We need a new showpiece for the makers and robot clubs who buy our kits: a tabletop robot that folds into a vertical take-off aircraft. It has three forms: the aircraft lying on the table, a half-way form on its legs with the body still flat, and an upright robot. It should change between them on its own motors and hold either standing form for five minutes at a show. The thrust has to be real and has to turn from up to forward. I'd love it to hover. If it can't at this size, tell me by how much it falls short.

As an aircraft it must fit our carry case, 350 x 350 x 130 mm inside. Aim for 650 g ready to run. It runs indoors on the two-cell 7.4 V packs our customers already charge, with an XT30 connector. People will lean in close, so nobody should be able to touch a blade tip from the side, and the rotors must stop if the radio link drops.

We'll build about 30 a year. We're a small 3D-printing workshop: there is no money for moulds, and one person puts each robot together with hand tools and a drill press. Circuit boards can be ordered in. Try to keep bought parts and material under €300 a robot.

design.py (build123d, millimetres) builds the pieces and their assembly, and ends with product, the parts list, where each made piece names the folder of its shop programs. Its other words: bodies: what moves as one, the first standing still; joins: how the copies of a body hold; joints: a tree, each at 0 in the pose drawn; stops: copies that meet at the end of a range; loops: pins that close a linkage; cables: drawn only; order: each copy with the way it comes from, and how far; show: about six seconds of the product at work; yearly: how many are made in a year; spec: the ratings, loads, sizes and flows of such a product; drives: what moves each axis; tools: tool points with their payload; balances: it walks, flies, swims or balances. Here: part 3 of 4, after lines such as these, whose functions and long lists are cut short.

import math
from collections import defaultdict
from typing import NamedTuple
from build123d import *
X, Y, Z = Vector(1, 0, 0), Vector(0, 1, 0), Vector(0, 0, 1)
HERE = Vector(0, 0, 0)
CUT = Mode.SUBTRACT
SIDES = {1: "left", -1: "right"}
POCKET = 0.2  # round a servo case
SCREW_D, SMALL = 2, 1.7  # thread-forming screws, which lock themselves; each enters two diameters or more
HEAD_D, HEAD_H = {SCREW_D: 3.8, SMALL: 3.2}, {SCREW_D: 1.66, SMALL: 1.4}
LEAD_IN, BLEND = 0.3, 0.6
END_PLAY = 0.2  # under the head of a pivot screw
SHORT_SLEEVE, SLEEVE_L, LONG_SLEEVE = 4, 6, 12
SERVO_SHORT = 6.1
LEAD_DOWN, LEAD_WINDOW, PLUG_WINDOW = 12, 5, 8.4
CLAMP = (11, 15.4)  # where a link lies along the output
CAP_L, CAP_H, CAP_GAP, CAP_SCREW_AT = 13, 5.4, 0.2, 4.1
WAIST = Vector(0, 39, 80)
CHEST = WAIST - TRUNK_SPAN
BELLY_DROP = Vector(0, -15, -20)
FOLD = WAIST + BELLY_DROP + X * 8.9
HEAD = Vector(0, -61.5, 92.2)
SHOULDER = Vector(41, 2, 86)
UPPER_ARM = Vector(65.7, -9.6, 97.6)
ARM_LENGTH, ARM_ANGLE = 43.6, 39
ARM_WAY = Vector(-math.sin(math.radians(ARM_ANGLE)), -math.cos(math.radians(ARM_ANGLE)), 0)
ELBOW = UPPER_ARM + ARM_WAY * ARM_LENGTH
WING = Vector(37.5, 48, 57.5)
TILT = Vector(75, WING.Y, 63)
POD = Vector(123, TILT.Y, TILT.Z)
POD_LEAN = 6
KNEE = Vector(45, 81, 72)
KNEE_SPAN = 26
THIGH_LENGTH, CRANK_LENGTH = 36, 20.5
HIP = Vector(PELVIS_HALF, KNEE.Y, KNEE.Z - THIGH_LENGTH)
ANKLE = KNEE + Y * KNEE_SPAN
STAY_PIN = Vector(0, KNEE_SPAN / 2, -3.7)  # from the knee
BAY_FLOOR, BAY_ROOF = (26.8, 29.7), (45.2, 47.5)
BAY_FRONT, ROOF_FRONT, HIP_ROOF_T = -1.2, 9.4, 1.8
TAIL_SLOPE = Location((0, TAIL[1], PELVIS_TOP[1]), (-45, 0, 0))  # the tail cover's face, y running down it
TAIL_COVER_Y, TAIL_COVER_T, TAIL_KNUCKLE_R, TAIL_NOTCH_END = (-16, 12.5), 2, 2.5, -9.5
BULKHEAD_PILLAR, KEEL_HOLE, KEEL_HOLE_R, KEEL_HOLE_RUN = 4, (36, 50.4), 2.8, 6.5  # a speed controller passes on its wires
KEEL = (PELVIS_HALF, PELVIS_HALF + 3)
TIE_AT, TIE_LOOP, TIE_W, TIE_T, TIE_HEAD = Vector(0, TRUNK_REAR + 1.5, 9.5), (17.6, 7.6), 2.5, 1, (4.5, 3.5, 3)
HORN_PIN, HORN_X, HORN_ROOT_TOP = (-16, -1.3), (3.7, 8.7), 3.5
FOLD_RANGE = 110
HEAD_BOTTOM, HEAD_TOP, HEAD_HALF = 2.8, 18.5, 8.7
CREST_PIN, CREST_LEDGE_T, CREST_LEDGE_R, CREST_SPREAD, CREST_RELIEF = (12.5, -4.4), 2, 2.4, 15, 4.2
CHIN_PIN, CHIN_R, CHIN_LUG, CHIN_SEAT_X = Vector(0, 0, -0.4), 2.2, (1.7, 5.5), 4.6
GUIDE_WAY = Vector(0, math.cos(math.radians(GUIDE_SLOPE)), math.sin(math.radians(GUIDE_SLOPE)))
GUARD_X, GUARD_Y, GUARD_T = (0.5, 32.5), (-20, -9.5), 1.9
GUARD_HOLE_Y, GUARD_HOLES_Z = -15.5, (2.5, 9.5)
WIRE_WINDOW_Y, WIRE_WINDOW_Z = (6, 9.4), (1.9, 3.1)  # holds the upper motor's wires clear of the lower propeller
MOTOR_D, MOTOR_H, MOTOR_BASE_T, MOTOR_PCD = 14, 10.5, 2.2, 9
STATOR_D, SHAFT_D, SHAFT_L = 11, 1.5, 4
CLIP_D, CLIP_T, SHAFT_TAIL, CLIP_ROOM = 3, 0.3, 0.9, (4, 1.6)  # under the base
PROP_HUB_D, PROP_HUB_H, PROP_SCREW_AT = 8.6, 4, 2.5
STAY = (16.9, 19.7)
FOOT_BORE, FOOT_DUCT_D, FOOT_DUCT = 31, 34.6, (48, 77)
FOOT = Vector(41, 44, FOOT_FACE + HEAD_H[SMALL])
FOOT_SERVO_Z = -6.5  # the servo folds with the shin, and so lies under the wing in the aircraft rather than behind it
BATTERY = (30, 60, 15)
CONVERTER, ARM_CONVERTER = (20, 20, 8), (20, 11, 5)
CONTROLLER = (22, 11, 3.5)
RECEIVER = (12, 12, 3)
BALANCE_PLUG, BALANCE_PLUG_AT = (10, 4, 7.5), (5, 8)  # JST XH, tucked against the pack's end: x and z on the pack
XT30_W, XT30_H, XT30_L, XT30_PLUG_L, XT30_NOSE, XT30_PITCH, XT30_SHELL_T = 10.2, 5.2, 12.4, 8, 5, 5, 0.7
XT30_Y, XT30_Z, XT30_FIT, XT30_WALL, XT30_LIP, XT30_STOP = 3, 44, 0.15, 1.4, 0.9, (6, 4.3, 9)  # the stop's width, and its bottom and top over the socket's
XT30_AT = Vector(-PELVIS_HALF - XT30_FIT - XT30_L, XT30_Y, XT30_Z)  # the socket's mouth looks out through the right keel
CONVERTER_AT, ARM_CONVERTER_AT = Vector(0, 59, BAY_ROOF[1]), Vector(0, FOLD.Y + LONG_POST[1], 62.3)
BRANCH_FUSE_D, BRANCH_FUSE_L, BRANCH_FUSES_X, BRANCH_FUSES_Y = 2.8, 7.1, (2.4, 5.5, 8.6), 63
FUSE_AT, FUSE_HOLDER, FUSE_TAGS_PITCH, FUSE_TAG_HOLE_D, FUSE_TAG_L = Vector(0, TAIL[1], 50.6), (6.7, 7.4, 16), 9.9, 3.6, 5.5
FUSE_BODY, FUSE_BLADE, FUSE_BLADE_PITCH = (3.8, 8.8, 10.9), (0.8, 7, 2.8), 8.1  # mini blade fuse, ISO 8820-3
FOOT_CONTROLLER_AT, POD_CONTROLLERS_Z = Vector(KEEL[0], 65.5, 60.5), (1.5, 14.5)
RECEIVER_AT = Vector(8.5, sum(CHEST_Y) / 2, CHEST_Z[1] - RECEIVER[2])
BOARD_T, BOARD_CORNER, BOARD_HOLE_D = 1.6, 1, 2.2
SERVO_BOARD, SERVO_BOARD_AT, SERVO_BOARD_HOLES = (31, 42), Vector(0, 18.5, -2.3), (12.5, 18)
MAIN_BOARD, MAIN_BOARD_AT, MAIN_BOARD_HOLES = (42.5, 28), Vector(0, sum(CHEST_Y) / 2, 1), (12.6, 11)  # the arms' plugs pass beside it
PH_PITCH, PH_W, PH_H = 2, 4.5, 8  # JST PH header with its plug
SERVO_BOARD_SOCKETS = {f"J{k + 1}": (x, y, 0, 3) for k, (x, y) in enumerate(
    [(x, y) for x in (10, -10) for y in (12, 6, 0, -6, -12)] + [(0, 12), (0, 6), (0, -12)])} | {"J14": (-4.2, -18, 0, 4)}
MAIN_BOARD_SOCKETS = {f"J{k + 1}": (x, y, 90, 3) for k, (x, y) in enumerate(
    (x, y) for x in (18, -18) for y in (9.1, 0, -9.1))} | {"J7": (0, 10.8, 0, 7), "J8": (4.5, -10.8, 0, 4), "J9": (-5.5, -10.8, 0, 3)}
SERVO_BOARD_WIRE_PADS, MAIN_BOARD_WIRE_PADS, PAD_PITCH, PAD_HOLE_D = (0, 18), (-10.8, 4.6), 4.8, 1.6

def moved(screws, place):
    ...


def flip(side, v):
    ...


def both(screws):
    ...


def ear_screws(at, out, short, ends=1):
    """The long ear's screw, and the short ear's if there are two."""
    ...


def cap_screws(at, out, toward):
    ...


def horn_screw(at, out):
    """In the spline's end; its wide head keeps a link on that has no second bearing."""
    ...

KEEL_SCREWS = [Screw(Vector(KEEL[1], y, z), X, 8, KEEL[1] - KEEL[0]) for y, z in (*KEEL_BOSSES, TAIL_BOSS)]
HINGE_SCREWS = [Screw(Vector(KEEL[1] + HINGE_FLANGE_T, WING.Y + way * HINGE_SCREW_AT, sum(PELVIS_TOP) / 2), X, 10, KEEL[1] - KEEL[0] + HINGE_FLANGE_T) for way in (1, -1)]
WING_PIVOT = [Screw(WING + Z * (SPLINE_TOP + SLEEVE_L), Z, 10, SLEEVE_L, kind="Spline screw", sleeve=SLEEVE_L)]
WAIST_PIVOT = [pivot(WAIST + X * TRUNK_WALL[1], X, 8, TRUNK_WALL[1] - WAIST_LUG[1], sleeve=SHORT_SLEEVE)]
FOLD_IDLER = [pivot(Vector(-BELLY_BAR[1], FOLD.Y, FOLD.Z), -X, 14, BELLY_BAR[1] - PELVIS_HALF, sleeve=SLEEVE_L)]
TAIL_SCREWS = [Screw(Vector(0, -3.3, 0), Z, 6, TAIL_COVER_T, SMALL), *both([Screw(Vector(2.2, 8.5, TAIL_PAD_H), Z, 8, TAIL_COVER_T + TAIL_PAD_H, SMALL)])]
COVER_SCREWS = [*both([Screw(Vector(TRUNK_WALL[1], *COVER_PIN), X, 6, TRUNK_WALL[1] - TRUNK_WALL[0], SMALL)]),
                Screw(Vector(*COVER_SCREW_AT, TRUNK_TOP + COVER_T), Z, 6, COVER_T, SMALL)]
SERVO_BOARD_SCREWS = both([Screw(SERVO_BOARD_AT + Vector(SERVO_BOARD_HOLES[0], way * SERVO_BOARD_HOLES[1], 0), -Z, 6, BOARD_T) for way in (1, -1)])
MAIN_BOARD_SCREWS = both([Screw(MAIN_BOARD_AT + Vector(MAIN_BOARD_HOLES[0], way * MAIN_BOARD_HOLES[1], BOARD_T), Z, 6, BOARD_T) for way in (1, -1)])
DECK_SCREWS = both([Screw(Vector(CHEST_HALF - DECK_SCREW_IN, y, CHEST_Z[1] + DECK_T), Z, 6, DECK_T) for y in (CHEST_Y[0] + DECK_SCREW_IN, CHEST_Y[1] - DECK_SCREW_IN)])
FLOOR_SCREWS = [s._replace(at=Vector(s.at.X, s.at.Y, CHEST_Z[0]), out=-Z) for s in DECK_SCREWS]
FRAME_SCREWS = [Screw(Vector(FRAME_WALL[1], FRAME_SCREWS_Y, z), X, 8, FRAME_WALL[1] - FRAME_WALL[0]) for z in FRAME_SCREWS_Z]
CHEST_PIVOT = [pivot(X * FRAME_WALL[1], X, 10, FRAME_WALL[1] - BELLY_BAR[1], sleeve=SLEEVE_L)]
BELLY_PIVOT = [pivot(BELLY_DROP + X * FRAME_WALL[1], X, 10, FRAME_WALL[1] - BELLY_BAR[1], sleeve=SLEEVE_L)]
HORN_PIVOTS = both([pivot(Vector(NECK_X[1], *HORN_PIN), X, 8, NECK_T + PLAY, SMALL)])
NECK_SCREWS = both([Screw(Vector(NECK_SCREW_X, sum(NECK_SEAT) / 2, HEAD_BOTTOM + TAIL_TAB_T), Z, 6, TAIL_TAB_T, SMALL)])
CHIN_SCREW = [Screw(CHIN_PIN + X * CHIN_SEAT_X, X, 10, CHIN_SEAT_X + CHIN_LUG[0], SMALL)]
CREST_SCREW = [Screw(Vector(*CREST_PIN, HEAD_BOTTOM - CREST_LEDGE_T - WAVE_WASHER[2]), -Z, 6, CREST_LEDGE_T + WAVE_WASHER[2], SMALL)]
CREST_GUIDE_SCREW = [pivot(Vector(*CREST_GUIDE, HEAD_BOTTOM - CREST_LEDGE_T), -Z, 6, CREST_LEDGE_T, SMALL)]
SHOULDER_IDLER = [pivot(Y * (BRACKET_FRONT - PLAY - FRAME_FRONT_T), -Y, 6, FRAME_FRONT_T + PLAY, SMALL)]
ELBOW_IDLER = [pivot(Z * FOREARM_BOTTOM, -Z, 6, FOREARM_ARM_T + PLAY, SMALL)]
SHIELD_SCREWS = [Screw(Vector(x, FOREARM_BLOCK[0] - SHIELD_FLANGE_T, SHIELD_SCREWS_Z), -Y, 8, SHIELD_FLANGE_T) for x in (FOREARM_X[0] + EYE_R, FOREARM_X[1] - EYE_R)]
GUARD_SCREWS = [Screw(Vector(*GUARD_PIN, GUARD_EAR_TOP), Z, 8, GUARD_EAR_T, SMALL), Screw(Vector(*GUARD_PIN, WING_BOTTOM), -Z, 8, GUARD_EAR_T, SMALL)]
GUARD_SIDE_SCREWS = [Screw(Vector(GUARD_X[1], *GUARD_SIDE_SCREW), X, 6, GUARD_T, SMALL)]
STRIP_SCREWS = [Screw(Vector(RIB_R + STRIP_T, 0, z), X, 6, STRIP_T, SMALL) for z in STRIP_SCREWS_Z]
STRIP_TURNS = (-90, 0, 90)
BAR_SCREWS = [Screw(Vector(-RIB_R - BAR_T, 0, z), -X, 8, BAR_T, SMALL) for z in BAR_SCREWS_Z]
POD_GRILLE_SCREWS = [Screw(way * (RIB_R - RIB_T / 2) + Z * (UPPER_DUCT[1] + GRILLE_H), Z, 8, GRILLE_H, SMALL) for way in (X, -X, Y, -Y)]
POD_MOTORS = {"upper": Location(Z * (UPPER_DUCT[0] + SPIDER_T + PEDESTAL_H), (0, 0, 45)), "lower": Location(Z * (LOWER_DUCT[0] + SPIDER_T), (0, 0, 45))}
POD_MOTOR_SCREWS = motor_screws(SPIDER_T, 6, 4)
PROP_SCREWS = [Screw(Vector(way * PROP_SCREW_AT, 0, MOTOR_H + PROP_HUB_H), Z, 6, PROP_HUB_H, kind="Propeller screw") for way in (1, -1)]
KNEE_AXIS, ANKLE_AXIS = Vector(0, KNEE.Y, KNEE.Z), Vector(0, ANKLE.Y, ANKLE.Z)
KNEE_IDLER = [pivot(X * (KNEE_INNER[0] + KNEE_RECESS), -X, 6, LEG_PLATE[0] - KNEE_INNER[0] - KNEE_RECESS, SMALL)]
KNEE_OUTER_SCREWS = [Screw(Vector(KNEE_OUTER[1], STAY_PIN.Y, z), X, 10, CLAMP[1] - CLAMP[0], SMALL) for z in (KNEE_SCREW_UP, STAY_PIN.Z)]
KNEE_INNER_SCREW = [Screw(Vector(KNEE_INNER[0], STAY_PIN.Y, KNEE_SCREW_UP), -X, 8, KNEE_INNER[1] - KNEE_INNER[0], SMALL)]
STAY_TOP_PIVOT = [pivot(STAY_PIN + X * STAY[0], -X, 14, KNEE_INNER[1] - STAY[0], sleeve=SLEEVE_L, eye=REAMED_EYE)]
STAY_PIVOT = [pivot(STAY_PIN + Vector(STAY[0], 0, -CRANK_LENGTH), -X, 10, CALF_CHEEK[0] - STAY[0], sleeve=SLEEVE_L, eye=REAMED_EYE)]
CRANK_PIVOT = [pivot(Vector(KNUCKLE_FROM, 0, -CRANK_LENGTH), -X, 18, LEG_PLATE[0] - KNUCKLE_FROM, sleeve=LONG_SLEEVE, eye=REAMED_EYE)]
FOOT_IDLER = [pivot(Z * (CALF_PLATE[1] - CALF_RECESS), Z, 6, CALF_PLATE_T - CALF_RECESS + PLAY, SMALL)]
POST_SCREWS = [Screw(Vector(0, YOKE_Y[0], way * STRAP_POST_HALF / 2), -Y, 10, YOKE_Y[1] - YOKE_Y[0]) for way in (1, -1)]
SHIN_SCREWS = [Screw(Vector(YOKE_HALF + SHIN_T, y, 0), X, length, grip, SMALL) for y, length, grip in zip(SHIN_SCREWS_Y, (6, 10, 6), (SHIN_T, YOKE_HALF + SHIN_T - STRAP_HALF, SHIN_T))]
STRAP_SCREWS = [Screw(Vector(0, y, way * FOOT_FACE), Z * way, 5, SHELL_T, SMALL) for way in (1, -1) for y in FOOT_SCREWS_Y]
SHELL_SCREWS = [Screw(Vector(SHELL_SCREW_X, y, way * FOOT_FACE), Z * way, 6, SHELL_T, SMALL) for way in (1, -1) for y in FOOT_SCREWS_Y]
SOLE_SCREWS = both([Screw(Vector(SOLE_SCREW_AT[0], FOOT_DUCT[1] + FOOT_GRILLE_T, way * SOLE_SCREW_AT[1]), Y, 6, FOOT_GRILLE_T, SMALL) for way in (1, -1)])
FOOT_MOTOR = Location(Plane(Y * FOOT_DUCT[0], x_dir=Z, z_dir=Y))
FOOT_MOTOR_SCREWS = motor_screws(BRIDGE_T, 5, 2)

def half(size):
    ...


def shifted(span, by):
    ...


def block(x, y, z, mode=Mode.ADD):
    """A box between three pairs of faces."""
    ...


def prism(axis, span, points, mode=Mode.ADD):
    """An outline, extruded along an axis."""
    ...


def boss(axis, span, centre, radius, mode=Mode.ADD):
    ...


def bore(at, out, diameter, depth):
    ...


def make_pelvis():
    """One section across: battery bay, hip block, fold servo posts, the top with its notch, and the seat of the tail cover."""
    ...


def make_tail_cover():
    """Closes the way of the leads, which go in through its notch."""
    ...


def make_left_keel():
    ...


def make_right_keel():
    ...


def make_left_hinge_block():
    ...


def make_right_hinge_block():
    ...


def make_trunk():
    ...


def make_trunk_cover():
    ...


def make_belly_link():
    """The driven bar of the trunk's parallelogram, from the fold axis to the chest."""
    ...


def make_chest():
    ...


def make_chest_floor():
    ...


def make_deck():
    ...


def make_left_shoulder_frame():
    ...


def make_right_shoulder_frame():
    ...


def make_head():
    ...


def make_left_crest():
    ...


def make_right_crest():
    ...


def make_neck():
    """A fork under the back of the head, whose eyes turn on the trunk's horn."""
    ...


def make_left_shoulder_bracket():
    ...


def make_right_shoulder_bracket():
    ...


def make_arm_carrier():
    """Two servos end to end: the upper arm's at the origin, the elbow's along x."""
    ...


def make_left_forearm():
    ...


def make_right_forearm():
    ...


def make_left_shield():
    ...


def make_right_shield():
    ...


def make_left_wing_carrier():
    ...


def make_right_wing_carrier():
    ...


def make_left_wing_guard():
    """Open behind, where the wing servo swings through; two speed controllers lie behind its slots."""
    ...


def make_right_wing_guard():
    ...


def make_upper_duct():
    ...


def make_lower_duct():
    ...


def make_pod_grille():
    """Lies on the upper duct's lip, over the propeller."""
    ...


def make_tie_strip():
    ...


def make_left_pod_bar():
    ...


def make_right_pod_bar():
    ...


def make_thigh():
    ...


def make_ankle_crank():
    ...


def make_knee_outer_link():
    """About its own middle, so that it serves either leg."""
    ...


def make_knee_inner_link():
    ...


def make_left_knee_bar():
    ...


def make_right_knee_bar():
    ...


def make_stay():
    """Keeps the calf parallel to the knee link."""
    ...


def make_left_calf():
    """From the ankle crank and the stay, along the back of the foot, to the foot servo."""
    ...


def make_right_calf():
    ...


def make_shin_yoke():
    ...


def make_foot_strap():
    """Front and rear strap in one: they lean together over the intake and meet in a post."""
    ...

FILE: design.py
def make_motor_bell():
    with BuildPart() as bell:
        boss(Z, (MOTOR_BASE_T + 0.4, MOTOR_H - 0.8), (0, 0), MOTOR_D / 2)
        chamfer(bell.edges().sort_by(Axis.Z)[-1], 0.7)
        boss(Z, (0, MOTOR_H - 2.2), (0, 0), STATOR_D / 2 + 0.2, CUT)
        with PolarLocations(5, 4, 45):
            Hole(0.9)
        boss(Z, (MOTOR_H - 1, MOTOR_H), (0, 0), 3.9)
        boss(Z, (-SHAFT_TAIL, MOTOR_H + SHAFT_L), (0, 0), SHAFT_D / 2)
        boss(Z, (-END_PLAY - CLIP_T, -END_PLAY), (0, 0), CLIP_D / 2)
        for s in PROP_SCREWS:
            bore(s.at, Z, SCREW_D, PROP_HUB_H + 2.2)
    return bell.part


def make_propeller(diameter, blades, hand):
    """Hub with a 1.5 bore and two M2 holes 5 apart; hand 1 lifts when it turns anticlockwise."""
    tip = diameter / 2
    stations = [(PROP_HUB_D / 2 - 1, 4, 50), (tip * 0.6, diameter * 0.175, 37), (tip, diameter * 0.19, 30)]
    with BuildPart() as blade:
        for radius, chord, pitch in stations:
            with BuildSketch(Plane.YZ.offset(radius)):
                with Locations((0, PROP_HUB_H / 2)):
                    SlotOverall(chord, 0.7, rotation=hand * pitch)
        loft()
        Cylinder(tip - 0.01, 4 * PROP_HUB_H, mode=Mode.INTERSECT)
    with BuildPart() as prop:
        boss(Z, (0, PROP_HUB_H), (0, 0), PROP_HUB_D / 2)
        with PolarLocations(0, blades, -18 * hand):
            add(blade.part)
        Hole(SHAFT_D / 2)
        with Locations(*((s.at.X, 0) for s in PROP_SCREWS)):
            Hole(1.1)
    return prop.part


def make_screw(d, length, machine_head=None, socket=False):
    """Thread-forming, with a point, unless a machine screw's head is given."""
    head_d, head_h = machine_head or (HEAD_D[d], HEAD_H[d])
    tip, point = (0.375 * d, 0.12 * d) if machine_head else (0.1 * d, 0.8 * d)
    with BuildPart() as screw:
        with BuildSketch(Plane.XZ):
            with BuildLine():
                Polyline((0, head_h), (0, -length), (tip, -length), (d / 2, point - length), (d / 2, 0), (head_d / 2, 0), (head_d / 2, head_h * (0.9 if socket else 0.55)))
                Polyline((head_d / 2, head_h * (0.9 if socket else 0.55)), (head_d / 2 - (0.15 if socket else 0.6), head_h), (0, head_h))
            make_face()
        revolve(axis=Axis.Z)
        with BuildSketch(Plane.XY.offset(head_h)):
            if socket:
                RegularPolygon(0.75, 6, major_radius=False)
            else:
                Rectangle(d * 0.9, d / 4)
                Rectangle(d / 4, d * 0.9)
        extrude(amount=-d / 2, mode=CUT)
    return screw.part


def make_ring(inside, outside, height):
    with BuildPart() as ring:
        boss(Z, (0, height), (0, 0), outside / 2)
        Hole(inside / 2)
    return ring.part


def make_module(size, radius=1):
    """A sleeved pack or module, lying on z = 0."""
    with BuildPart() as module:
        Box(*size, align=(Align.CENTER, Align.CENTER, Align.MIN))
        fillet(module.edges().filter_by(Axis.Y), radius)
    return module.part


def make_battery():
    with BuildPart() as pack:
        add(make_module(BATTERY, 2.5))
        with Locations((BALANCE_PLUG_AT[0], -BATTERY[1] / 2, BALANCE_PLUG_AT[1])):
            Box(*BALANCE_PLUG, align=(Align.CENTER, Align.MAX, Align.CENTER))
    return pack.part


def make_branch_fuse():
    """Its body in heat-shrink sleeve, lying along y on z = 0."""
    with BuildPart() as fuse:
        boss(Y, half(BRANCH_FUSE_L / 2), (0, BRANCH_FUSE_D / 2), BRANCH_FUSE_D / 2)
        chamfer(fuse.edges().filter_by(GeomType.CIRCLE), LEAD_IN)
    return fuse.part


def make_cable_tie():
    """Closed about y and cut off, its head underneath."""
    with BuildPart() as tie:
        with BuildSketch(Plane.XZ):
            SlotOverall(TIE_LOOP[0] + 2 * TIE_T, TIE_LOOP[1] + 2 * TIE_T)
            SlotOverall(*TIE_LOOP, mode=CUT)
        extrude(amount=TIE_W / 2, both=True)
        with Locations((0, 0, -TIE_LOOP[1] / 2)):
            Box(*TIE_HEAD, align=(Align.CENTER, Align.CENTER, Align.MAX))
    return tie.part


def xt30_shell(span, wall=0, mode=Mode.ADD):
    """The keyed outline of an XT30 connector, along y."""
    w, low, high, key = XT30_W / 2 - wall, wall, XT30_H - wall, 1.5 - wall / 2
    prism(Y, span, [(-w, low), (w - key, low), (w, low + key), (w, high - key), (w - key, high), (-w, high)], mode)


def make_battery_socket():
    with BuildPart() as socket:
        xt30_shell((0, XT30_L))
        xt30_shell((0, XT30_NOSE), XT30_SHELL_T, CUT)
    return socket.part


def make_battery_plug():
    with BuildPart() as plug:
        xt30_shell((-XT30_PLUG_L, 0))
        xt30_shell((0, XT30_NOSE), XT30_SHELL_T - 0.01)
    return plug.part


def fuse_blades(mode):
    for z in half(FUSE_BLADE_PITCH / 2):
        block(half(FUSE_BLADE[0] / 2), (FUSE_HOLDER[1] - FUSE_BLADE[1], FUSE_HOLDER[1]), shifted(half(FUSE_BLADE[2] / 2), z), mode)


def make_fuse_holder():
    """Its back lies on y = 0, with two solder tags behind it."""
    with BuildPart() as holder:
        block(half(FUSE_HOLDER[0] / 2), (0, FUSE_HOLDER[1]), half(FUSE_HOLDER[2] / 2))
        fuse_blades(CUT)
        for z in half(FUSE_TAGS_PITCH / 2):
            boss(Y, (-FUSE_TAG_L, 0), (0, z), 1)
    return holder.part


def make_fuse():
    with BuildPart() as fuse:
        block(half(FUSE_BODY[0] / 2), (FUSE_HOLDER[1], FUSE_HOLDER[1] + FUSE_BODY[1]), half(FUSE_BODY[2] / 2))
        fuse_blades(Mode.ADD)
    return fuse.part


def make_socket(ways):
    """JST PH header with its plug in it."""
    length = PH_PITCH * (ways - 1) + 3.9
    with BuildPart() as socket:
        block(half(length / 2), half(PH_W / 2), (0, 6))
        block(half(length / 2 - 0.1), half(PH_W / 2 - 0.4), (6, PH_H))
        block(half(length / 2 - 2.4), (PH_W / 2 - 0.5, PH_W / 2), (2, 6), CUT)
    return socket.part


# ---------------------------------------------------------------- assembly
PLACES, BODIES, JOINS, JOINTS, DRIVES, LOOPS, STOPS, ORDER = defaultdict(list), defaultdict(list), [], [], [], [], [], []
BODIES["pelvis"] = []
SLEEVES = {SHORT_SLEEVE: "Short pivot sleeve", SLEEVE_L: "Pivot sleeve", LONG_SLEEVE: "Long pivot sleeve"}
SERVO_SPEED, SERVO_STEADY, SERVO_STALL = 600, 0.11, 0.22  # deg/s and N m on 6 V
ROTOR_SPEED, ROTOR_STEADY, ROTOR_PEAK = 210000, 0.005, 0.006  # 35,000 rpm; N m at 4.3 A and 5 A


def pair(joint, value):
    return {f"{hand} {joint}": value for hand in SIDES.values()}


LEGS_DOWN = pair("hip", -180) | pair("knee", 90) | pair("ankle", 70)
ARMS_OUT = pair("upper arm", 90 + ARM_ANGLE) | pair("elbow", -ARM_ANGLE)
UPRIGHT = LEGS_DOWN | ARMS_OUT | pair("wing fold", 90) | {"body fold": FOLD_RANGE}
# standing, the weight lies 11 or more inside toe and heel; the walker's nose is up by 10 degrees
WALKER = LEGS_DOWN | pair("knee", 100) | pair("wing fold", 60)
STANDING = UPRIGHT | pair("hip", -165) | pair("knee", 75)


def spot(side, at, out=Z, along=X):
    """The place of a piece that is symmetric about its own XZ plane."""
    return Location(Plane(flip(side, at), x_dir=flip(side, along), z_dir=flip(side, out)))


def copy(piece, body, place):
    PLACES[piece].append(place if isinstance(place, Location) else Location(place))
    BODIES[body].append(name := f"{piece}-{len(PLACES[piece])}")
    return name


def handed(side, piece, body, at=HERE):
    return copy(f"{SIDES[side].capitalize()} {piece}", body, flip(side, at) if isinstance(at, Vector) else at)


def put(steps, names, way=None, travel=40, side=1):
    """way: where it comes from, or a list of moves from its place outward."""
    step = {"put": [names] if isinstance(names, str) else names}
    if isinstance(way, list):
        step["path"] = [tuple(flip(side, move)) for move in way]
    elif way:
        step |= {"from": tuple(flip(side, way)), "travel": travel}
    steps.append(step)
    return names


def group(steps, name, inner, way, travel=60, side=1):
    steps.append({"group": name, "steps": inner})
    put(steps, "@" + name, way, travel, side)


def fasten(steps, side, body, screws, place=HERE):
    names = []
    for s in moved(screws, place):
        head = Location(Plane(flip(side, s.at), z_dir=flip(side, s.out)))
        if s.sleeve:
            put(steps, copy(SLEEVES[s.sleeve], body, head * Pos(0, 0, -s.sleeve)), s.out, s.sleeve + 4, side)
        names.append(put(steps, copy(f"{s.kind} {s.d}x{s.length}", body, head), s.out, s.length + 4, side))
    return names


def hinge(name, on, moves, side, at, axis, span=None, **more):
    """Mirrored axes turn the other way, so that equal values give a symmetric pose."""
    JOINTS.append({"name": name, "type": "hinge", "on": on, "moves": moves, "at": tuple(flip(side, at)), "axis": tuple(flip(side, axis) * side)} | ({"range": span} if span else {}) | more)


class Output(NamedTuple):
    """A servo's spline: its copy, the servo's place and axis, and the side on which its cap lies."""
    name: str
    at: Vector
    out: Vector
    toward: Vector


def servo(steps, side, joint, holder, turner, at, out, short, toward, ends=1, case="Servo case", way=None):
    """A servo screwed into `holder`, whose output belongs to `turner`; it is driven to the drawn pose before its link goes on."""
    unit = [copy(case, holder, spot(side, at, out, short)), copy(case.replace("case", "output"), turner, spot(side, at, out, toward))]
    put(steps, unit, way or out, 35, side)
    fasten(steps, side, holder, ear_screws(at, out, short, ends))
    DRIVES.append({"joint": joint, "by": unit, "rated": SERVO_STEADY, "peak": SERVO_STALL, "speed": SERVO_SPEED})
    return Output(unit[1], at, out, toward)


def clamp(steps, side, body, piece, output, recess_out=False):
    name, at, out, toward = output
    cap = put(steps, copy("Clamp cap", body, spot(side, at + out * sum(CLAMP) / 2, toward, out if recess_out else -out)), toward, 8, side)
    fasten(steps, side, body, cap_screws(at, out, toward))
    JOINS.extend([[piece, name, "clamp"], [cap, name, "clamp"]])


def rotor(steps, side, name, holder, place, screws, prop, pusher=False):
    """A pusher's propeller lies upside down, and blows away from its motor."""
    seat = Plane(place)
    at = spot(side, seat.origin, seat.z_dir, seat.x_dir)
    unit = [copy("Motor base", holder, at), copy("Motor stator", holder, at), copy("Motor bell", name, at)]
    put(steps, unit, seat.z_dir, 40, side)
    fasten(steps, side, holder, screws, place)
    put(steps, copy(prop, name, at * Pos(0, 0, MOTOR_H + PROP_HUB_H * pusher) * Rot(180 * pusher, 0, 0)), seat.z_dir, 30, side)
    fasten(steps, side, name, PROP_SCREWS, place)
    hinge(name, holder, name, side, seat.origin, seat.z_dir)
    DRIVES.append({"joint": name, "by": [unit[0], unit[2]], "rated": ROTOR_STEADY, "peak": ROTOR_PEAK, "speed": ROTOR_SPEED})


def taped(steps, piece, body, onto, place, way, side=1):
    JOINS.append([put(steps, copy(piece, body, place), way, 40, side), onto, "glue"])


def sockets(steps, pcb, body, at, table):
    for x, y, turn, ways in table.values():
        JOINS.append([put(steps, copy(f"Socket {ways} way", body, Location(at + Vector(x, y, BOARD_T), (0, 0, turn))), Z, 12), pcb, "solder"])

def build_leg(side, hip_output):
    hand, steps = SIDES[side], []
    thigh, knee, crank, stay, calf, foot = (f"{hand} {part}" for part in ("thigh", "knee link", "crank", "stay", "calf", "foot"))
    middle = KNEE_AXIS + Y * KNEE_SPAN / 2
    thigh_piece = put(steps, copy("Thigh", thigh, spot(side, KNEE_AXIS)))
    knee_output = servo(steps, side, f"{hand} knee", thigh, knee, KNEE, X, Z, Z, case="Knee servo case")
    outer = put(steps, copy("Knee outer link", knee, spot(side, middle)), X, 15, side)
    clamp(steps, side, knee, outer, knee_output)
    put(steps, handed(side, "knee bar", knee, middle), Z, 25)
    fasten(steps, side, knee, KNEE_OUTER_SCREWS, KNEE_AXIS)
    aside = []
    put(aside, copy("Ankle crank", crank, spot(side, ANKLE_AXIS)))
    ankle_output = servo(aside, side, f"{hand} ankle", crank, knee, ANKLE, X, Z, Z)
    group(steps, f"{hand} crank unit", aside, Z, 45)
    clamp(steps, side, knee, outer, ankle_output)
    put(steps, copy("Knee inner link", knee, spot(side, middle)), -X, 15, side)
    fasten(steps, side, thigh, KNEE_IDLER, KNEE_AXIS)
    fasten(steps, side, crank, KNEE_IDLER, ANKLE_AXIS)
    put(steps, copy("Stay", stay, spot(side, KNEE_AXIS + STAY_PIN)), -X, 15, side)
    fasten(steps, side, knee, [*KNEE_INNER_SCREW, *STAY_TOP_PIVOT], KNEE_AXIS)
    aside, foot_servo = [], FOOT + Z * FOOT_SERVO_Z
    put(aside, handed(side, "calf", calf, FOOT))
    foot_output = servo(aside, side, f"{hand} foot tilt", calf, foot, foot_servo, -Z, Y, -Y, 2)
    group(steps, f"{hand} calf unit", aside, -Z, 40)
    fasten(steps, side, crank, CRANK_PIVOT, ANKLE_AXIS)
    fasten(steps, side, calf, STAY_PIVOT, KNEE_AXIS)
    group(ORDER, f"{hand} leg", steps, X, 60, side)
    clamp(ORDER, side, thigh, thigh_piece, hip_output, recess_out=True)
    fasten(ORDER, side, thigh, horn_screw(HIP, X))

    steps = []
    put(steps, copy("Foot duct", foot, flip(side, FOOT)))
    rotor(steps, side, f"{hand} foot rotor", foot, Location(FOOT) * FOOT_MOTOR, FOOT_MOTOR_SCREWS, "Foot propeller " + ("CW" if side > 0 else "CCW"), pusher=True)
    put(steps, copy("Sole grille", foot, flip(side, FOOT)), Y, 15)
    fasten(steps, side, foot, SOLE_SCREWS, FOOT)
    put(steps, copy("Foot strap", foot, flip(side, FOOT)), -Y, 45)
    fasten(steps, side, foot, STRAP_SCREWS, FOOT)
    yoke = put(steps, copy("Shin yoke", foot, flip(side, FOOT)), -Y, 15)
    fasten(steps, side, foot, POST_SCREWS, FOOT)
    for way in (1, -1):
        turned = Location(FOOT, (0, 90 - 90 * way, 0))
        for piece, screws in (("Shin link", SHIN_SCREWS), ("Foot shell", SHELL_SCREWS)):
            put(steps, copy(piece, foot, Location(flip(side, FOOT), (0, 90 - 90 * way * side, 0))), X * way, 25, side)
            fasten(steps, side, foot, screws, turned)
    group(ORDER, f"{hand} shin", steps, Y, 100)
    clamp(ORDER, side, foot, yoke, foot_output)
    fasten(ORDER, side, foot, FOOT_IDLER, FOOT)

    hinge(f"{hand} hip", "pelvis", thigh, side, HIP, X, [-180, 0], after={f"{hand} knee": 90, f"{hand} ankle": 70})
    hinge(f"{hand} knee", thigh, knee, side, KNEE, X, [0, 120])
    hinge(f"{hand} ankle", knee, crank, side, ANKLE, X, [-20, 70], after={f"{hand} hip": -90, f"{hand} knee": 90})
    hinge(f"{hand} calf pin", crank, calf, side, ANKLE - Z * CRANK_LENGTH, X)
    hinge(f"{hand} stay pin", knee, stay, side, KNEE_AXIS + STAY_PIN + X * STAY[1], X)
    LOOPS.append({"between": [stay, calf], "at": tuple(flip(side, KNEE_AXIS + STAY_PIN + Vector(STAY[1], 0, -CRANK_LENGTH))), "axis": (1, 0, 0)})
    # a foot swings far inward only with the other out of its way
    hinge(f"{hand} foot tilt", calf, foot, side, foot_servo, Z, [-45, 45], after=LEGS_DOWN | {f"{SIDES[-side]} foot tilt": -45})


def build_wing(side, wing_output, keel_piece):
    hand, steps = SIDES[side], []
    wing, pod = f"{hand} wing", f"{hand} pod"
    put(ORDER, handed(side, "hinge block", "pelvis", WING), [X * 3, Z * 25], side=side)
    fasten(ORDER, side, "pelvis", HINGE_SCREWS)
    carrier = put(steps, handed(side, "wing carrier", wing, WING))
    tilt_output = servo(steps, side, f"{hand} pod tilt", wing, pod, TILT, X, -Z, Y.rotate(Axis.X, -POD_LEAN), 2, way=Y)
    fasten(steps, side, pod, horn_screw(TILT, X))
    group(ORDER, f"{hand} carrier unit", steps, [Y * 3, X * 50], side=side)
    clamp(ORDER, side, wing, carrier, wing_output)
    fasten(ORDER, side, wing, WING_PIVOT)
    hinge(f"{hand} wing fold", "pelvis", wing, side, WING, Z, [0, 90], after=LEGS_DOWN)
    STOPS.append({"joint": f"{hand} wing fold", "at": 0, "between": [carrier, keel_piece]})
    # the folded wings bring the pods close: while one tilts, the controller opens both wings to 85
    hinge(f"{hand} pod tilt", wing, pod, side, TILT, X, [POD_LEAN - 20, POD_LEAN + 100])
    build_pod(side, tilt_output)


def build_pod(side, tilt_output):
    hand, steps = SIDES[side], []
    wing, pod = f"{hand} wing", f"{hand} pod"
    guard = put(steps, handed(side, "wing guard", wing, WING))
    for z in POD_CONTROLLERS_Z:
        taped(steps, "Speed controller", wing, guard, spot(side, WING + Vector(sum(GUARD_X) / 2, GUARD_Y[0] + GUARD_T, z), Y, X), Y)
    group(ORDER, f"{hand} guard unit", steps, -Y, 20)
    fasten(ORDER, side, wing, [*GUARD_SCREWS, *GUARD_SIDE_SCREWS], WING)

    steps, lean = [], Location(POD, (-POD_LEAN, 0, 0))
    axes = Plane(lean)
    rings = {}
    for level, turns in (("upper", -side), ("lower", side)):
        rings[level] = []
        put(rings[level], copy(f"{level.capitalize()} duct", pod, spot(side, POD, axes.z_dir)))
        rotor(rings[level], side, f"{hand} {level} rotor", pod, lean * POD_MOTORS[level], POD_MOTOR_SCREWS, "Pod propeller " + ("CCW" if turns > 0 else "CW"))
    steps += rings["upper"]
    bar = put(steps, handed(side, "pod bar", pod, Location(flip(side, POD), (-POD_LEAN, 0, 0))), -X, 15, side)
    fasten(steps, side, pod, BAR_SCREWS[:2], lean)
    group(steps, f"{hand} lower fan", rings["lower"], -axes.z_dir, 40)
    fasten(steps, side, pod, BAR_SCREWS[2:], lean)
    for turn in STRIP_TURNS:
        rib = Plane(lean * Rot(0, 0, turn))
        put(steps, copy("Tie strip", pod, spot(side, POD, rib.z_dir, rib.x_dir)), rib.x_dir, 15, side)
        fasten(steps, side, pod, STRIP_SCREWS, Location(rib))
    put(steps, copy("Pod grille", pod, spot(side, POD, axes.z_dir)), axes.z_dir, 15, side)
    fasten(steps, side, pod, POD_GRILLE_SCREWS, lean)
    group(ORDER, f"{hand} pod unit", steps, [-axes.y_dir * CAP_L / 2, X * 30], side=side)
    clamp(ORDER, side, pod, bar, tilt_output, recess_out=True)


def build_arm(side, frame):
    hand, steps = SIDES[side], []
    shoulder, arm, forearm = f"{hand} shoulder bracket", f"{hand} arm", f"{hand} forearm"
    bracket = put(steps, handed(side, "shoulder bracket", shoulder, SHOULDER))
    shoulder_output = servo(steps, side, f"{hand} shoulder", shoulder, "chest", SHOULDER, Y, -Z, Z)
    group(ORDER, f"{hand} shoulder unit", steps, Z, 40)
    clamp(ORDER, side, "chest", frame, shoulder_output)
    fasten(ORDER, side, shoulder, SHOULDER_IDLER, SHOULDER)

    steps = []
    put(steps, copy("Arm carrier", arm, spot(side, UPPER_ARM, Z, ARM_WAY)))
    upper_output = servo(steps, side, f"{hand} upper arm", arm, shoulder, UPPER_ARM, Z, -ARM_WAY, Y)
    elbow_output = servo(steps, side, f"{hand} elbow", arm, forearm, ELBOW, Z, ARM_WAY, X)
    block_piece = put(steps, handed(side, "forearm", forearm, ELBOW), -X, 25, side)
    clamp(steps, side, forearm, block_piece, elbow_output)
    fasten(steps, side, arm, ELBOW_IDLER, ELBOW)
    put(steps, handed(side, "shield", forearm, ELBOW), -Y, 15)
    fasten(steps, side, forearm, SHIELD_SCREWS, ELBOW)
    group(ORDER, f"{hand} arm unit", steps, [-Z * 5, X * 60], side=side)
    clamp(ORDER, side, shoulder, bracket, upper_output)

    # the servo's whole travel; the controller stops a sideways arm at 65, before the folded wing, and a forward one at 90, before the chest
    hinge(f"{hand} shoulder", "chest", shoulder, side, SHOULDER, Y, [-30, 150], after=UPRIGHT)
    hinge(f"{hand} upper arm", shoulder, arm, side, UPPER_ARM, Z, [0, 135])
    hinge(f"{hand} elbow", arm, forearm, side, ELBOW, Z, [-90, 30], after={f"{hand} upper arm": 90})


def build_trunk():
    steps, aside = [], []
    trunk = put(steps, copy("Trunk", "trunk", CHEST))
    # left open until the leads are laid, the tie then takes the waist's bending off their solder joints and plugs
    JOINS.append([put(steps, copy("Cable tie", "trunk", CHEST + TIE_AT), Y, 10), trunk, "tie"])
    sockets(aside, put(aside, copy("Servo board", "trunk", CHEST + SERVO_BOARD_AT)), "trunk", CHEST + SERVO_BOARD_AT, SERVO_BOARD_SOCKETS)
    group(steps, "servo board unit", aside, -Z, 25)
    fasten(steps, 1, "trunk", SERVO_BOARD_SCREWS, CHEST)
    put(steps, copy("Neck", "head", HEAD), -Y, 15)
    fasten(steps, 1, "trunk", HORN_PIVOTS, CHEST)
    group(ORDER, "trunk unit", steps, Z, 40)
    fasten(ORDER, 1, "pelvis", both(WAIST_PIVOT))
    hinge("body fold", "pelvis", "belly link", 1, FOLD, -X, [0, FOLD_RANGE], after=pair("upper arm", 60))
    hinge("waist", "pelvis", "trunk", 1, WAIST, -X)
    hinge("chest pivot", "trunk", "chest", 1, CHEST, X)
    LOOPS.append({"between": ["belly link", "chest"], "at": tuple(CHEST + BELLY_DROP), "axis": tuple(X)})


def build_chest():
    steps, aside, frames = [], [], {}
    put(steps, copy("Chest floor", "chest", CHEST))
    sockets(aside, put(aside, copy("Controller board", "chest", CHEST + MAIN_BOARD_AT)), "chest", CHEST + MAIN_BOARD_AT, MAIN_BOARD_SOCKETS)
    group(steps, "controller unit", aside, Z, 25)
    fasten(steps, 1, "chest", MAIN_BOARD_SCREWS, CHEST)
    put(steps, copy("Chest", "chest", CHEST), Z, 25)
    fasten(steps, 1, "chest", FLOOR_SCREWS, CHEST)
    for side in SIDES:
        frames[side] = put(steps, handed(side, "shoulder frame", "chest", CHEST), X, 15, side)
        fasten(steps, side, "chest", FRAME_SCREWS, CHEST)
    group(ORDER, "chest unit", steps, Z, 55)
    fasten(ORDER, 1, "trunk", both(CHEST_PIVOT), CHEST)
    fasten(ORDER, 1, "belly link", both(BELLY_PIVOT), CHEST)
    return frames


def build_head():
    """The head is pinned to the deck on the bench; the two close the chest once its leads are plugged in."""
    steps, aside = [], []
    taped(steps, "Receiver", "chest", put(steps, copy("Deck", "chest", CHEST)), CHEST + RECEIVER_AT, -Z)
    head = put(aside, copy("Head", "head", HEAD))
    for side, hand in SIDES.items():
        put(aside, handed(side, "crest", f"{hand} crest", HEAD), X, 20, side)
        washer = put(aside, copy("Wave washer", f"{hand} crest", flip(side, HEAD + CREST_SCREW[0].at)), -Z, 5)
        _, guide = fasten(aside, side, f"{hand} crest", [*CREST_SCREW, *CREST_GUIDE_SCREW], HEAD)
        hinge(f"{hand} crest", "head", f"{hand} crest", side, HEAD + Vector(*CREST_PIN, HEAD_BOTTOM), -Z, [0, CREST_SPREAD], holds_by=[washer, head])
        STOPS.append({"joint": f"{hand} crest", "at": CREST_SPREAD, "between": [guide, head]})
    group(steps, "head unit", aside, Z, 25)
    fasten(steps, 1, "head", CHIN_SCREW, HEAD)
    group(ORDER, "deck unit", steps, [Z * (RECEIVER[2] + 0.5), -Y * 70])
    fasten(ORDER, 1, "chest", DECK_SCREWS, CHEST)
    fasten(ORDER, 1, "head", NECK_SCREWS, HEAD)
    hinge("nod", "trunk", "head", 1, CHEST + Vector(0, *HORN_PIN), X)
    LOOPS.append({"between": ["chest", "head"], "type": "slot", "at": tuple(HEAD + CHIN_PIN), "axis": tuple(X), "along": tuple(GUIDE_WAY)})


def build_robot():
    pelvis = put(ORDER, copy("Pelvis", "pelvis", HERE))
    fuse_unit = put(ORDER, [copy(piece, "pelvis", Location(FUSE_AT, (0, 90, 0))) for piece in ("Fuse holder", "Fuse")], Y, 20)
    JOINS.append([fuse_unit[0], pelvis, "glue"])
    # the loom is soldered on the bench and laid in from the open side; only the fuse's tags and the socket are soldered in place
    steps = []
    converter = put(steps, copy("Converter", "pelvis", CONVERTER_AT))
    for x in (side * x for side in SIDES for x in BRANCH_FUSES_X):
        JOINS.append([put(steps, copy("Branch fuse", "pelvis", Vector(x, BRANCH_FUSES_Y, CONVERTER_AT.Z + CONVERTER[2])), Z, 10), converter, "solder"])
    group(ORDER, "loom", steps, [Z * 3.5, X * 40])
    JOINS.append([converter, pelvis, "glue"])
    taped(ORDER, "Arm converter", "pelvis", pelvis, spot(1, ARM_CONVERTER_AT, Y, X), X)
    fold_output = servo(ORDER, 1, "body fold", "pelvis", "belly link", FOLD, X, -Y, -Z, 2)
    hips = {side: servo(ORDER, side, f"{hand} hip", "pelvis", f"{hand} thigh", HIP, X, Y, -Z, 2) for side, hand in SIDES.items()}
    keels, xt30 = {}, Location(XT30_AT, (0, 0, -90))
    for side in SIDES:
        steps = []
        keels[side] = put(steps, handed(side, "keel", "pelvis"))
        taped(steps, "Speed controller", "pelvis", keels[side], spot(side, FOOT_CONTROLLER_AT, -X, Y), -X, side)
        if side < 0:
            socket = put(steps, copy("Battery socket", "pelvis", xt30), X, 20)
        group(ORDER, f"{SIDES[side]} keel unit", steps, X, 30, side)
        fasten(ORDER, side, "pelvis", KEEL_SCREWS)
    belly = put(ORDER, copy("Belly link", "belly link", WAIST + BELLY_DROP), Z, 40)
    clamp(ORDER, 1, "belly link", belly, fold_output)
    fasten(ORDER, 1, "pelvis", FOLD_IDLER)
    for side in SIDES:
        build_leg(side, hips[side])
    wings = {side: servo(ORDER, side, f"{hand} wing fold", "pelvis", f"{hand} wing", WING, Z, X, -Y, 2) for side, hand in SIDES.items()}
    build_trunk()
    for side in SIDES:
        build_wing(side, wings[side], keels[side])
    # all thirteen servos below the chest are plugged into the open trunk, and so is the bus; then the covers go on
    put(ORDER, copy("Trunk cover", "trunk", CHEST), Z, 15)
    fasten(ORDER, 1, "trunk", COVER_SCREWS, CHEST)
    put(ORDER, copy("Tail cover", "pelvis", TAIL_SLOPE), [Plane(TAIL_SLOPE).z_dir * TAIL_COVER_T, Z * 30])
    fasten(ORDER, 1, "pelvis", TAIL_SCREWS, TAIL_SLOPE)
    frames = build_chest()
    for side in SIDES:
        build_arm(side, frames[side])
    build_head()
    headroom = BAY_ROOF[0] - BAY_FLOOR[1] - BATTERY[2]
    JOINS.append([put(ORDER, copy("Battery", "pelvis", Vector(0, BAY_FRONT + POCKET + BATTERY[1] / 2, BAY_FLOOR[1])), [Z * headroom, -Y * 65]), pelvis, "snap"])
    # the plug is held by its contact springs and pulls out by hand
    JOINS.append([put(ORDER, copy("Battery plug", "pelvis", xt30 * Pos(0, -XT30_FIT - XT30_LIP, 0)), -X, 10), socket, "press"])


# ---------------------------------------------------------------- wiring
CABLES = []
THIN, WIRE_PITCH = 1, 1.1  # servo leads, cut to length and crimped to PH plugs
PACK_WIRE, RAIL_WIRE, ROTOR_WIRE, MOTOR_WIRE, SIGNAL_WIRE = 3, 1.8, 1.5, 0.9, 0.8  # over the silicone: 16, 20, 24, 28 and 30 AWG
SERVO_LEAD, MOTOR_LEAD, POWER_LEAD = ("#5a2a1c", "#c0281e", "#e87a2a"), ("#141414",) * 3, ("#c0281e", "#141414")
DATA_LEAD, SIGNAL_LEAD = ("#141414", "#c0281e", "#e8d020", "#2a7a3a"), ("#e8e8e8",)
# the step from pin 1 to pin 2, alike on both sides of the robot; a lead's first colour goes to pin 1
PIN_ROW, PAD_ROW = X * PH_PITCH, -X * PAD_PITCH
SERVO_PIN_ROW = {"trunk": PIN_ROW, "chest": Y * PH_PITCH}


def on(body, *points):
    return [(body, Vector(p)) for p in points]


def lead(colours, route, start, end, wide, side=1, d=THIN, pitch=WIRE_PITCH, from_row=None, to_row=None):
    """Wires side by side along a route; they leave along `start`, arrive along `end`, and set out `pitch` apart along `wide`.
    At a board they twist and fan out to its row of pins."""
    points = [p for _, p in route]
    runs = [(b - a).normalized() for a, b in zip(points, points[1:])]
    ways = [start, *((a + b).normalized() for a, b in zip(runs, runs[1:])), end]
    spreads = []
    for way in ways:
        wide = (wide - way * wide.dot(way)).normalized()
        spreads.append(wide * pitch)
    for row, tip, neck in ((from_row, 0, 1), (to_row, -1, -2)):
        if row is not None:
            twist = spreads[tip].get_signed_angle(flip(side, row), ways[tip])
            spreads[tip], spreads[neck] = flip(side, row), spreads[neck].rotate(Axis(HERE, ways[neck]), twist / 2)
    for k, colour in enumerate(colours):
        off = k - (len(colours) - 1) / 2
        through = [[body, tuple(flip(side, p + spread * off)), tuple(flip(side, way))] for (body, p), spread, way in zip(route, spreads, ways)]
        CABLES.append({"d": d, "finish": f"{colour} plastic", "through": through})


def plug(board_at, table, reference, side=1):
    x, y, *_ = table[reference]
    return flip(side, CHEST + board_at + Vector(x, y, BOARD_T + PH_H))


def servo_lead(side, body, at, out, short, route):
    housing, _ = route[-1]
    lead(SERVO_LEAD, on(body, at + short * SERVO_SHORT - out * LEAD_DOWN) + route, short, -Z, out.cross(short), side, to_row=SERVO_PIN_ROW[housing])


def to_chest(side, number, lane):
    """Up through the chest's floor and over into a socket of the controller board."""
    socket = plug(MAIN_BOARD_AT, MAIN_BOARD_SOCKETS, f"J{number + 3 * (side < 0)}", side)
    return on("chest", (28.5, lane, 61.5), (24.5, lane, 67), (24.5, lane, socket.Z), ((24.5 + socket.X) / 2, (lane + socket.Y) / 2, socket.Z + 3.6), socket)


def to_trunk(side, reference, lane):
    """Up through a window in the pelvis, past the waist axis and over into a socket of the servo board."""
    socket = plug(SERVO_BOARD_AT, SERVO_BOARD_SOCKETS, reference, side)
    x = (lane + socket.X) / 2
    return on("pelvis", (lane, 52.5, 70.5), (lane, 43, 77)) + on("trunk", (x * 0.7, 31, 80.5), *([(x * 0.9, 22, 83.5)] if socket.Y < 10 else []), (x * 0.9, socket.Y + 2.5, 83.3), socket)


def between_horn(x, lower):
    """From the chest to the trunk, in a loop between the horn's cheeks that pays out as the body folds."""
    return on("chest", (x, -27, 81), (x, -24.5, 72 - lower)) + on("trunk", (x, -21, 67.5 - lower), (x, -17.7, 72 - lower), (x, -16.5, 78), (x, -12.5, 81.5))


def wire_side(side):
    hand = SIDES[side]
    arm, shoulder, wing, pod = f"{hand} arm", f"{hand} shoulder bracket", f"{hand} wing", f"{hand} pod"
    thigh, knee, crank, calf, foot = (f"{hand} {part}" for part in ("thigh", "knee link", "crank", "calf", "foot"))
    hip_j, knee_j, ankle_j, foot_j, wing_j = (f"J{k + 5 * (side < 0)}" for k in range(1, 6))

    servo_lead(side, shoulder, SHOULDER, Y, -Z, on(shoulder, (41, -13, 72)) + on("chest", (37, -28, 63)) + to_chest(side, 1, -38))
    servo_lead(side, arm, UPPER_ARM, Z, -ARM_WAY, on(arm, (75, -2.5, 83.5), (79, -7, 76), (75, -19, 64.5)) + on("chest", (62, -32, 60), (44, -41, 59.5)) + to_chest(side, 2, -43))
    servo_lead(side, arm, ELBOW, Z, ARM_WAY, on(arm, (34, -53.8, 88.5), (40, -54, 94), (47, -52, 98), (54, -45.5, 94), (69, -33, 77), (73, -30, 68.5), (66, -35.5, 66))
               + on("chest", (55, -42, 69), (42, -48, 66)) + to_chest(side, 3, -48))

    def from_thigh(x, y, lane):
        """Down the back of the thigh and round the hip's axis, so that the way is as long with the thigh up as down."""
        return on(thigh, (x + 5, y + 1.5, 59), (x, y + 0.5, 51)) + on("pelvis", (x - 0.7, y + 0.3, 38), (x - 2.5, 90.5, 28), (14, 96, 29), (11, 95, 44), (lane + 1, 86, 57))

    def from_tail(reference, lane):
        return on("pelvis", (lane, 77, 60), (lane, 63, 62.5)) + to_trunk(side, reference, lane)

    def under_knee(x):
        """A hanging loop that pays out as the knee straightens."""
        return on(knee, (x, 98, 63), (x - 3, 97, 53), (x - 7, 92.5, 52.5)) + on(thigh, (x - 11, 89.6, 62))

    servo_lead(side, "pelvis", HIP, X, Y, on("pelvis", (4.5, 93, 36.5), (7.5, 98.5, 43), (8.5, 92, 54)) + from_tail(hip_j, 6.5))
    servo_lead(side, thigh, KNEE, X, Z, on(thigh, (33, 85.2, 82.3), (33, 88.6, 78), (32, 88.3, 66)) + from_thigh(23.3, 88.2, 7) + from_tail(knee_j, 7))
    servo_lead(side, crank, ANKLE, X, Z, on(crank, (35, 103.5, 82), (41, 99, 77)) + under_knee(44) + from_thigh(23.3, 89.3, 7.5) + from_tail(ankle_j, 7.5))
    servo_lead(side, calf, FOOT + Z * FOOT_SERVO_Z, -Z, Y, on(calf, (45, 54.5, 28), (51.5, 57, 33), (51, 68, 43), (50.5, 88, 46.5), (51.5, 97, 50))
               + under_knee(51) + from_thigh(25.5, 88.8, 8) + from_tail(foot_j, 8))

    def from_notch(reference, lane):
        return on("pelvis", (3, 60, 84), (lane, 64, 76), (lane, 60, 68)) + to_trunk(side, reference, lane)

    servo_lead(side, "pelvis", WING, Z, X, on("pelvis", (48.5, 53, 46), (41, 61, 51), (28, 65, 64), (25, 64, 80), (19, 59, 91), (9, 57, 91.5)) + from_notch(wing_j, 5))
    arch = on(wing, (62, 61, 76)) + on("pelvis", (40, 60, 87), (17, 58.6, 96.4)) if side > 0 else on("pelvis", (46, 62, 64), (31, 61, 76), (25, 59, 89), (13, 58.8, 95.5))
    servo_lead(side, wing, TILT, X, -Z, on(wing, (63, 51, 50), (63, 58, 49.5), (61, 62.5, 57)) + arch + on("pelvis", (5, 58.5, 92)) + from_notch("J11" if side > 0 else "J12", 3.8))

    # motor wires run to the pod's pivot, the upper ones taut through a window in the duct, and loop from there to the guard
    lean = Location(POD, (-POD_LEAN, 0, 0))
    window = (-sum(WIRE_WINDOW_Y) / 2, sum(WIRE_WINDOW_Z) / 2)
    ways = {"upper": [(-14, -5.5, 4.8), (-22, *window), (-29.5, *window), (-35, -10, -0.5)],
            "lower": [(-13, -4, -20.5), (-22, -4.6, -24.8), (-28.5, -6, -25.6), (-31.5, -6.5, -19), (-32, -8, -9), (-35, -10, -5)]}
    slack = {"upper": [(25, 37, 47), (32, 37.3, 44.5), (35.5, 35.5, 55), (36, 32.5, 67)], "lower": [(24, 35.5, 52), (27, 34.5, 66), (32, 34, 71), (35.5, 32, 62)]}
    to_keel = on("pelvis", (14.3, 48.5, 53.5), (14.3, 42, 50.8), (KEEL[0] + 1, *KEEL_HOLE))
    # each pair starts at its branch fuse: plus on the fuse's end, minus on the board beneath
    *supplies, foot_fuse = (Vector(x, BRANCH_FUSES_Y - BRANCH_FUSE_L / 2, CONVERTER_AT.Z + CONVERTER[2] + ROTOR_WIRE) for x in BRANCH_FUSES_X)
    throttles = plug(MAIN_BOARD_AT, MAIN_BOARD_SOCKETS, "J7")
    pin = {name: on("chest", throttles + PIN_ROW * k) for k, name in enumerate(("pack", "upper", "lower", "foot"))}
    to_pelvis = on("chest", throttles + Vector(3, 2, 3)) + between_horn(2.6, 0) + on("trunk", (5, 0, 84.5), (5, 22, 84), (6, 31, 80)) + on("pelvis", (9, 44, 77), (9, 51, 71), (10.4, 52.3, 65))
    for (level, way), z, hole_z, supply, wide in zip(ways.items(), reversed(POD_CONTROLLERS_Z), reversed(GUARD_HOLES_Z), supplies, (Plane(lean).y_dir, Z)):
        foot_of_bell = (-6, -2.5, POD_MOTORS[level].position.Z + MOTOR_BASE_T / 2)
        hole = WING + Vector(GUARD_X[1] - 1, GUARD_HOLE_Y, hole_z)
        controller = WING + Vector(sum(GUARD_X) / 2, GUARD_Y[0] + GUARD_T + CONTROLLER[2] / 2, z)
        route = on(pod, *((lean * Location(p)).position for p in (foot_of_bell, *way)))
        route += on(wing, (86, 31, hole.Z - 4), (78, hole.Y - 1, hole.Z), hole, (controller.X + CONTROLLER[0] / 2, controller.Y + 1, hole.Z + 0.5))
        lead(MOTOR_LEAD, route, Vector(-1, -0.3, 0).normalized(), -X, wide, side, MOTOR_WIRE)
        # the supply and the throttle make an S beside the keel, which pays out as the wing folds
        outlet = controller - X * CONTROLLER[0] / 2
        loop = to_keel + on("pelvis", *slack[level][:2]) + on(wing, *slack[level][2:])
        lead(POWER_LEAD, on("pelvis", supply, (10.5, 54.5, 57.5)) + loop + on(wing, outlet - Z * 2), -Y, X, -Z, side, ROTOR_WIRE, ROTOR_WIRE)
        lead(SIGNAL_LEAD, pin[level] + to_pelvis + on("pelvis", (13.5, 51.5, 58)) + loop + on(wing, outlet + Z * 2), Z, X, X, side, SIGNAL_WIRE)
    outward = Vector(1, 0, 1).normalized()
    lead(MOTOR_LEAD, on(foot, FOOT + Y * (FOOT_DUCT[0] + MOTOR_BASE_T / 2) + outward * (MOTOR_D / 2 - 0.5), (47.4, 89.8, 28.6), (53, 78, 30), (55, 66, 30))
         + on(calf, (56, 61, 36), (55, 69, 43), (53.5, 88, 46), (54.5, 97, 50)) + under_knee(54) + from_thigh(26.3, 88.6, 13)
         + on("pelvis", FOOT_CONTROLLER_AT + Vector(-CONTROLLER[2] / 2, CONTROLLER[0] / 2, 0)), outward, -Y, outward.cross(Y), side, MOTOR_WIRE)
    foot_supply = FOOT_CONTROLLER_AT + Vector(-CONTROLLER[2] / 2, -CONTROLLER[0] / 2, -2)
    lead(POWER_LEAD, on("pelvis", foot_fuse, (10, 54, 59), (12.5, 51, 59), foot_supply), -Y, Y, -Z, side, ROTOR_WIRE, ROTOR_WIRE)
    lead(SIGNAL_LEAD, pin["foot"] + to_pelvis + on("pelvis", foot_supply + Z * 4), Z, Y, X, side, SIGNAL_WIRE)
    if side > 0:  # the pack's voltage, to the middle pin of the throttles' socket
        lead(POWER_LEAD[:1], pin["pack"] + to_pelvis + on("pelvis", (9.5, 55, 60.5), foot_fuse), Z, Y, X, side, SIGNAL_WIRE)


def wire_robot():
    for side in SIDES:
        wire_side(side)
    fold_socket = plug(SERVO_BOARD_AT, SERVO_BOARD_SOCKETS, "J13")
    servo_lead(1, "pelvis", FOLD, X, -Y, on("pelvis", (-4, 12, 60), (-11, 9, 62), (-13, 14.5, 67.8), (-11, 28, 67.6), (-8, 31.8, 69), (-7, 32.3, 74), (-6, 38, 77))
               + on("trunk", (-4, 30, 80.5), (-2, 15, 84), (0, fold_socket.Y + 4, 83.3), fold_socket))
    pack, pins = Vector(-BATTERY[0] / 4, BAY_FRONT + POCKET, BAY_FLOOR[1] + BATTERY[2] / 2 + 1), XT30_AT + Z * XT30_H / 2
    for colour, way in zip(POWER_LEAD, (-1, 1)):
        out = way * PACK_WIRE / 2
        lead([colour], on("pelvis", pack + X * out, (-14, -11 - out, 36), (-36, -13 - out, 36), (-48 - out, -6, 41), (-46 - out, 1 + out, 45.5),
                          pins + Vector(-XT30_FIT - XT30_LIP - XT30_PLUG_L, way * XT30_PITCH / 2, 0)), -Y, X, X, 1, PACK_WIRE)
    # plus goes through the fuse to the distribution board, minus straight to it
    plus, minus = (pins + Vector(XT30_L, way * XT30_PITCH / 2, 0) for way in (-1, 1))
    fuse_in, fuse_out = (FUSE_AT + Vector(way * FUSE_TAGS_PITCH / 2, -FUSE_TAG_L, 0) for way in (1, -1))
    front, rear = shifted(half(CONVERTER[1] / 2), CONVERTER_AT.Y)
    lead(POWER_LEAD[:1], on("pelvis", plus, (-6, 0.8, 46.8), (1.3, 6.5, 49.4), (2.5, 15, 50.1), (7.5, 38, 50.3), (11.8, 50, 52.4), (12, 64, 52.4), fuse_in + Vector(1, 0.5, 0)), X, -X, Z, 1, PACK_WIRE)
    lead(POWER_LEAD[:1], on("pelvis", fuse_out, (fuse_out.X, rear, fuse_out.Z)), -Y, -Y, X, 1, PACK_WIRE)
    lead(POWER_LEAD[1:], on("pelvis", minus, (-9.5, 5.2, 46.7), (-3.5, 8.3, 49.5), (-2.5, 15, 50.1), (-3, 29, 50.1), (-6.5, 40, 50.3), (-6.5, front, 50.5)), X, Y, Z, 1, PACK_WIRE)
    lead(POWER_LEAD, on("pelvis", CONVERTER_AT + Vector(0, -1.5, CONVERTER[2]), (0, 55.5, 60.5), ARM_CONVERTER_AT + Y * ARM_CONVERTER[2]), Z, -Y, X, 1, RAIL_WIRE, RAIL_WIRE)
    lead(POWER_LEAD, on("pelvis", CONVERTER_AT + Vector(6, -7, CONVERTER[2]), (5.8, 52.5, 67), (5.5, 44, 76))
         + on("trunk", (3, 32, 79.5), CHEST + SERVO_BOARD_AT + Vector(*SERVO_BOARD_WIRE_PADS, BOARD_T)), Z, -Z, -X, 1, RAIL_WIRE, PAD_PITCH, to_row=PAD_ROW)
    pads = CHEST + MAIN_BOARD_AT + Vector(*MAIN_BOARD_WIRE_PADS, BOARD_T)
    lead(POWER_LEAD, on("pelvis", ARM_CONVERTER_AT + Vector(-6, 3.5, ARM_CONVERTER[1] / 2), (-5.8, 48, 73.5), (-5.5, 41, 77.5)) + on("trunk", (-5, 31, 81), (-5, 20, 84), (-3, 0, 84))
         + between_horn(0, 2)[::-1] + on("chest", (-4, -31, 86), (pads.X, pads.Y + 3, 85), pads + Z * 6, pads), Z, -Z, -X, 1, RAIL_WIRE, PAD_PITCH, to_row=PAD_ROW)
    bus, bus_end = plug(MAIN_BOARD_AT, MAIN_BOARD_SOCKETS, "J8"), plug(SERVO_BOARD_AT, SERVO_BOARD_SOCKETS, "J14")
    lead(DATA_LEAD, on("chest", bus, bus + Vector(-2, 3, 2.2), (0, -43, 85), (0, -32, 85.5)) + between_horn(0, 0) + on("trunk", bus_end + Vector(1, -2, 4), bus_end),
         Z, -Z, X, 1, SIGNAL_WIRE, SIGNAL_WIRE, from_row=PIN_ROW, to_row=PIN_ROW)
    radio = plug(MAIN_BOARD_AT, MAIN_BOARD_SOCKETS, "J9")
    lead(DATA_LEAD[:3], on("chest", radio, radio + Vector(1.5, 5, 3.5), CHEST + RECEIVER_AT + Vector(-RECEIVER[0] / 2, 0, RECEIVER[2] / 2)),
         Z, X, X, 1, SIGNAL_WIRE, SIGNAL_WIRE, from_row=PIN_ROW)


def copies(name, piece):
    return [place * piece for place in PLACES[name]]


build_robot()
wire_robot()

if __name__ == "__main__":
    assembly = Compound(children=[
        *copies("Pelvis", make_pelvis()),  # Pelvis
        *copies("Tail cover", make_tail_cover()),  # Tail cover
        *copies("Trunk", make_trunk()),  # Trunk
        *copies("Trunk cover", make_trunk_cover()),  # Trunk cover

        *copies("Belly link", make_belly_link()),  # Belly link
        *copies("Chest", make_chest()),  # Chest
        *copies("Chest floor", make_chest_floor()),  # Chest floor
        *copies("Deck", make_deck()),  # Deck
        *copies("Head", make_head()),  # Head
        *copies("Neck", make_neck()),  # Neck
        *copies("Left keel", make_left_keel()),  # Left keel
        *copies("Right keel", make_right_keel()),  # Right keel
        *copies("Left hinge block", make_left_hinge_block()),  # Left hinge block
        *copies("Right hinge block", make_right_hinge_block()),  # Right hinge block
        *copies("Left shoulder frame", make_left_shoulder_frame()),  # Left shoulder frame
        *copies("Right shoulder frame", make_right_shoulder_frame()),  # Right shoulder frame
        *copies("Left crest", make_left_crest()),  # Left crest
        *copies("Right crest", make_right_crest()),  # Right crest
        *copies("Left shoulder bracket", make_left_shoulder_bracket()),  # Left shoulder bracket
        *copies("Right shoulder bracket", make_right_shoulder_bracket()),  # Right shoulder bracket
        *copies("Left forearm", make_left_forearm()),  # Left forearm
        *copies("Right forearm", make_right_forearm()),  # Right forearm
        *copies("Left shield", make_left_shield()),  # Left shield
        *copies("Right shield", make_right_shield()),  # Right shield
        *copies("Left wing carrier", make_left_wing_carrier()),  # Left wing carrier
        *copies("Right wing carrier", make_right_wing_carrier()),  # Right wing carrier
        *copies("Left wing guard", make_left_wing_guard()),  # Left wing guard
        *copies("Right wing guard", make_right_wing_guard()),  # Right wing guard
        *copies("Left pod bar", make_left_pod_bar()),  # Left pod bar
        *copies("Right pod bar", make_right_pod_bar()),  # Right pod bar
        *copies("Left knee bar", make_left_knee_bar()),  # Left knee bar
        *copies("Right knee bar", make_right_knee_bar()),  # Right knee bar
        *copies("Left calf", make_left_calf()),  # Left calf
        *copies("Right calf", make_right_calf()),  # Right calf
        *copies("Arm carrier", make_arm_carrier()),  # Arm carrier
        *copies("Upper duct", make_upper_duct()),  # Upper duct
        *copies("Lower duct", make_lower_duct()),  # Lower duct
        *copies("Pod grille", make_pod_grille()),  # Pod grille
        *copies("Tie strip", make_tie_strip()),  # Tie strip
        *copies("Thigh", make_thigh()),  # Thigh
        *copies("Ankle crank", make_ankle_crank()),  # Ankle crank
        *copies("Knee outer link", make_knee_outer_link()),  # Knee outer link
        *copies("Knee inner link", make_knee_inner_link()),  # Knee inner link
        *copies("Stay", make_stay()),  # Stay
        *copies("Shin yoke", make_shin_yoke()),  # Shin yoke
        *copies("Foot strap", make_foot_strap()),  # Foot strap
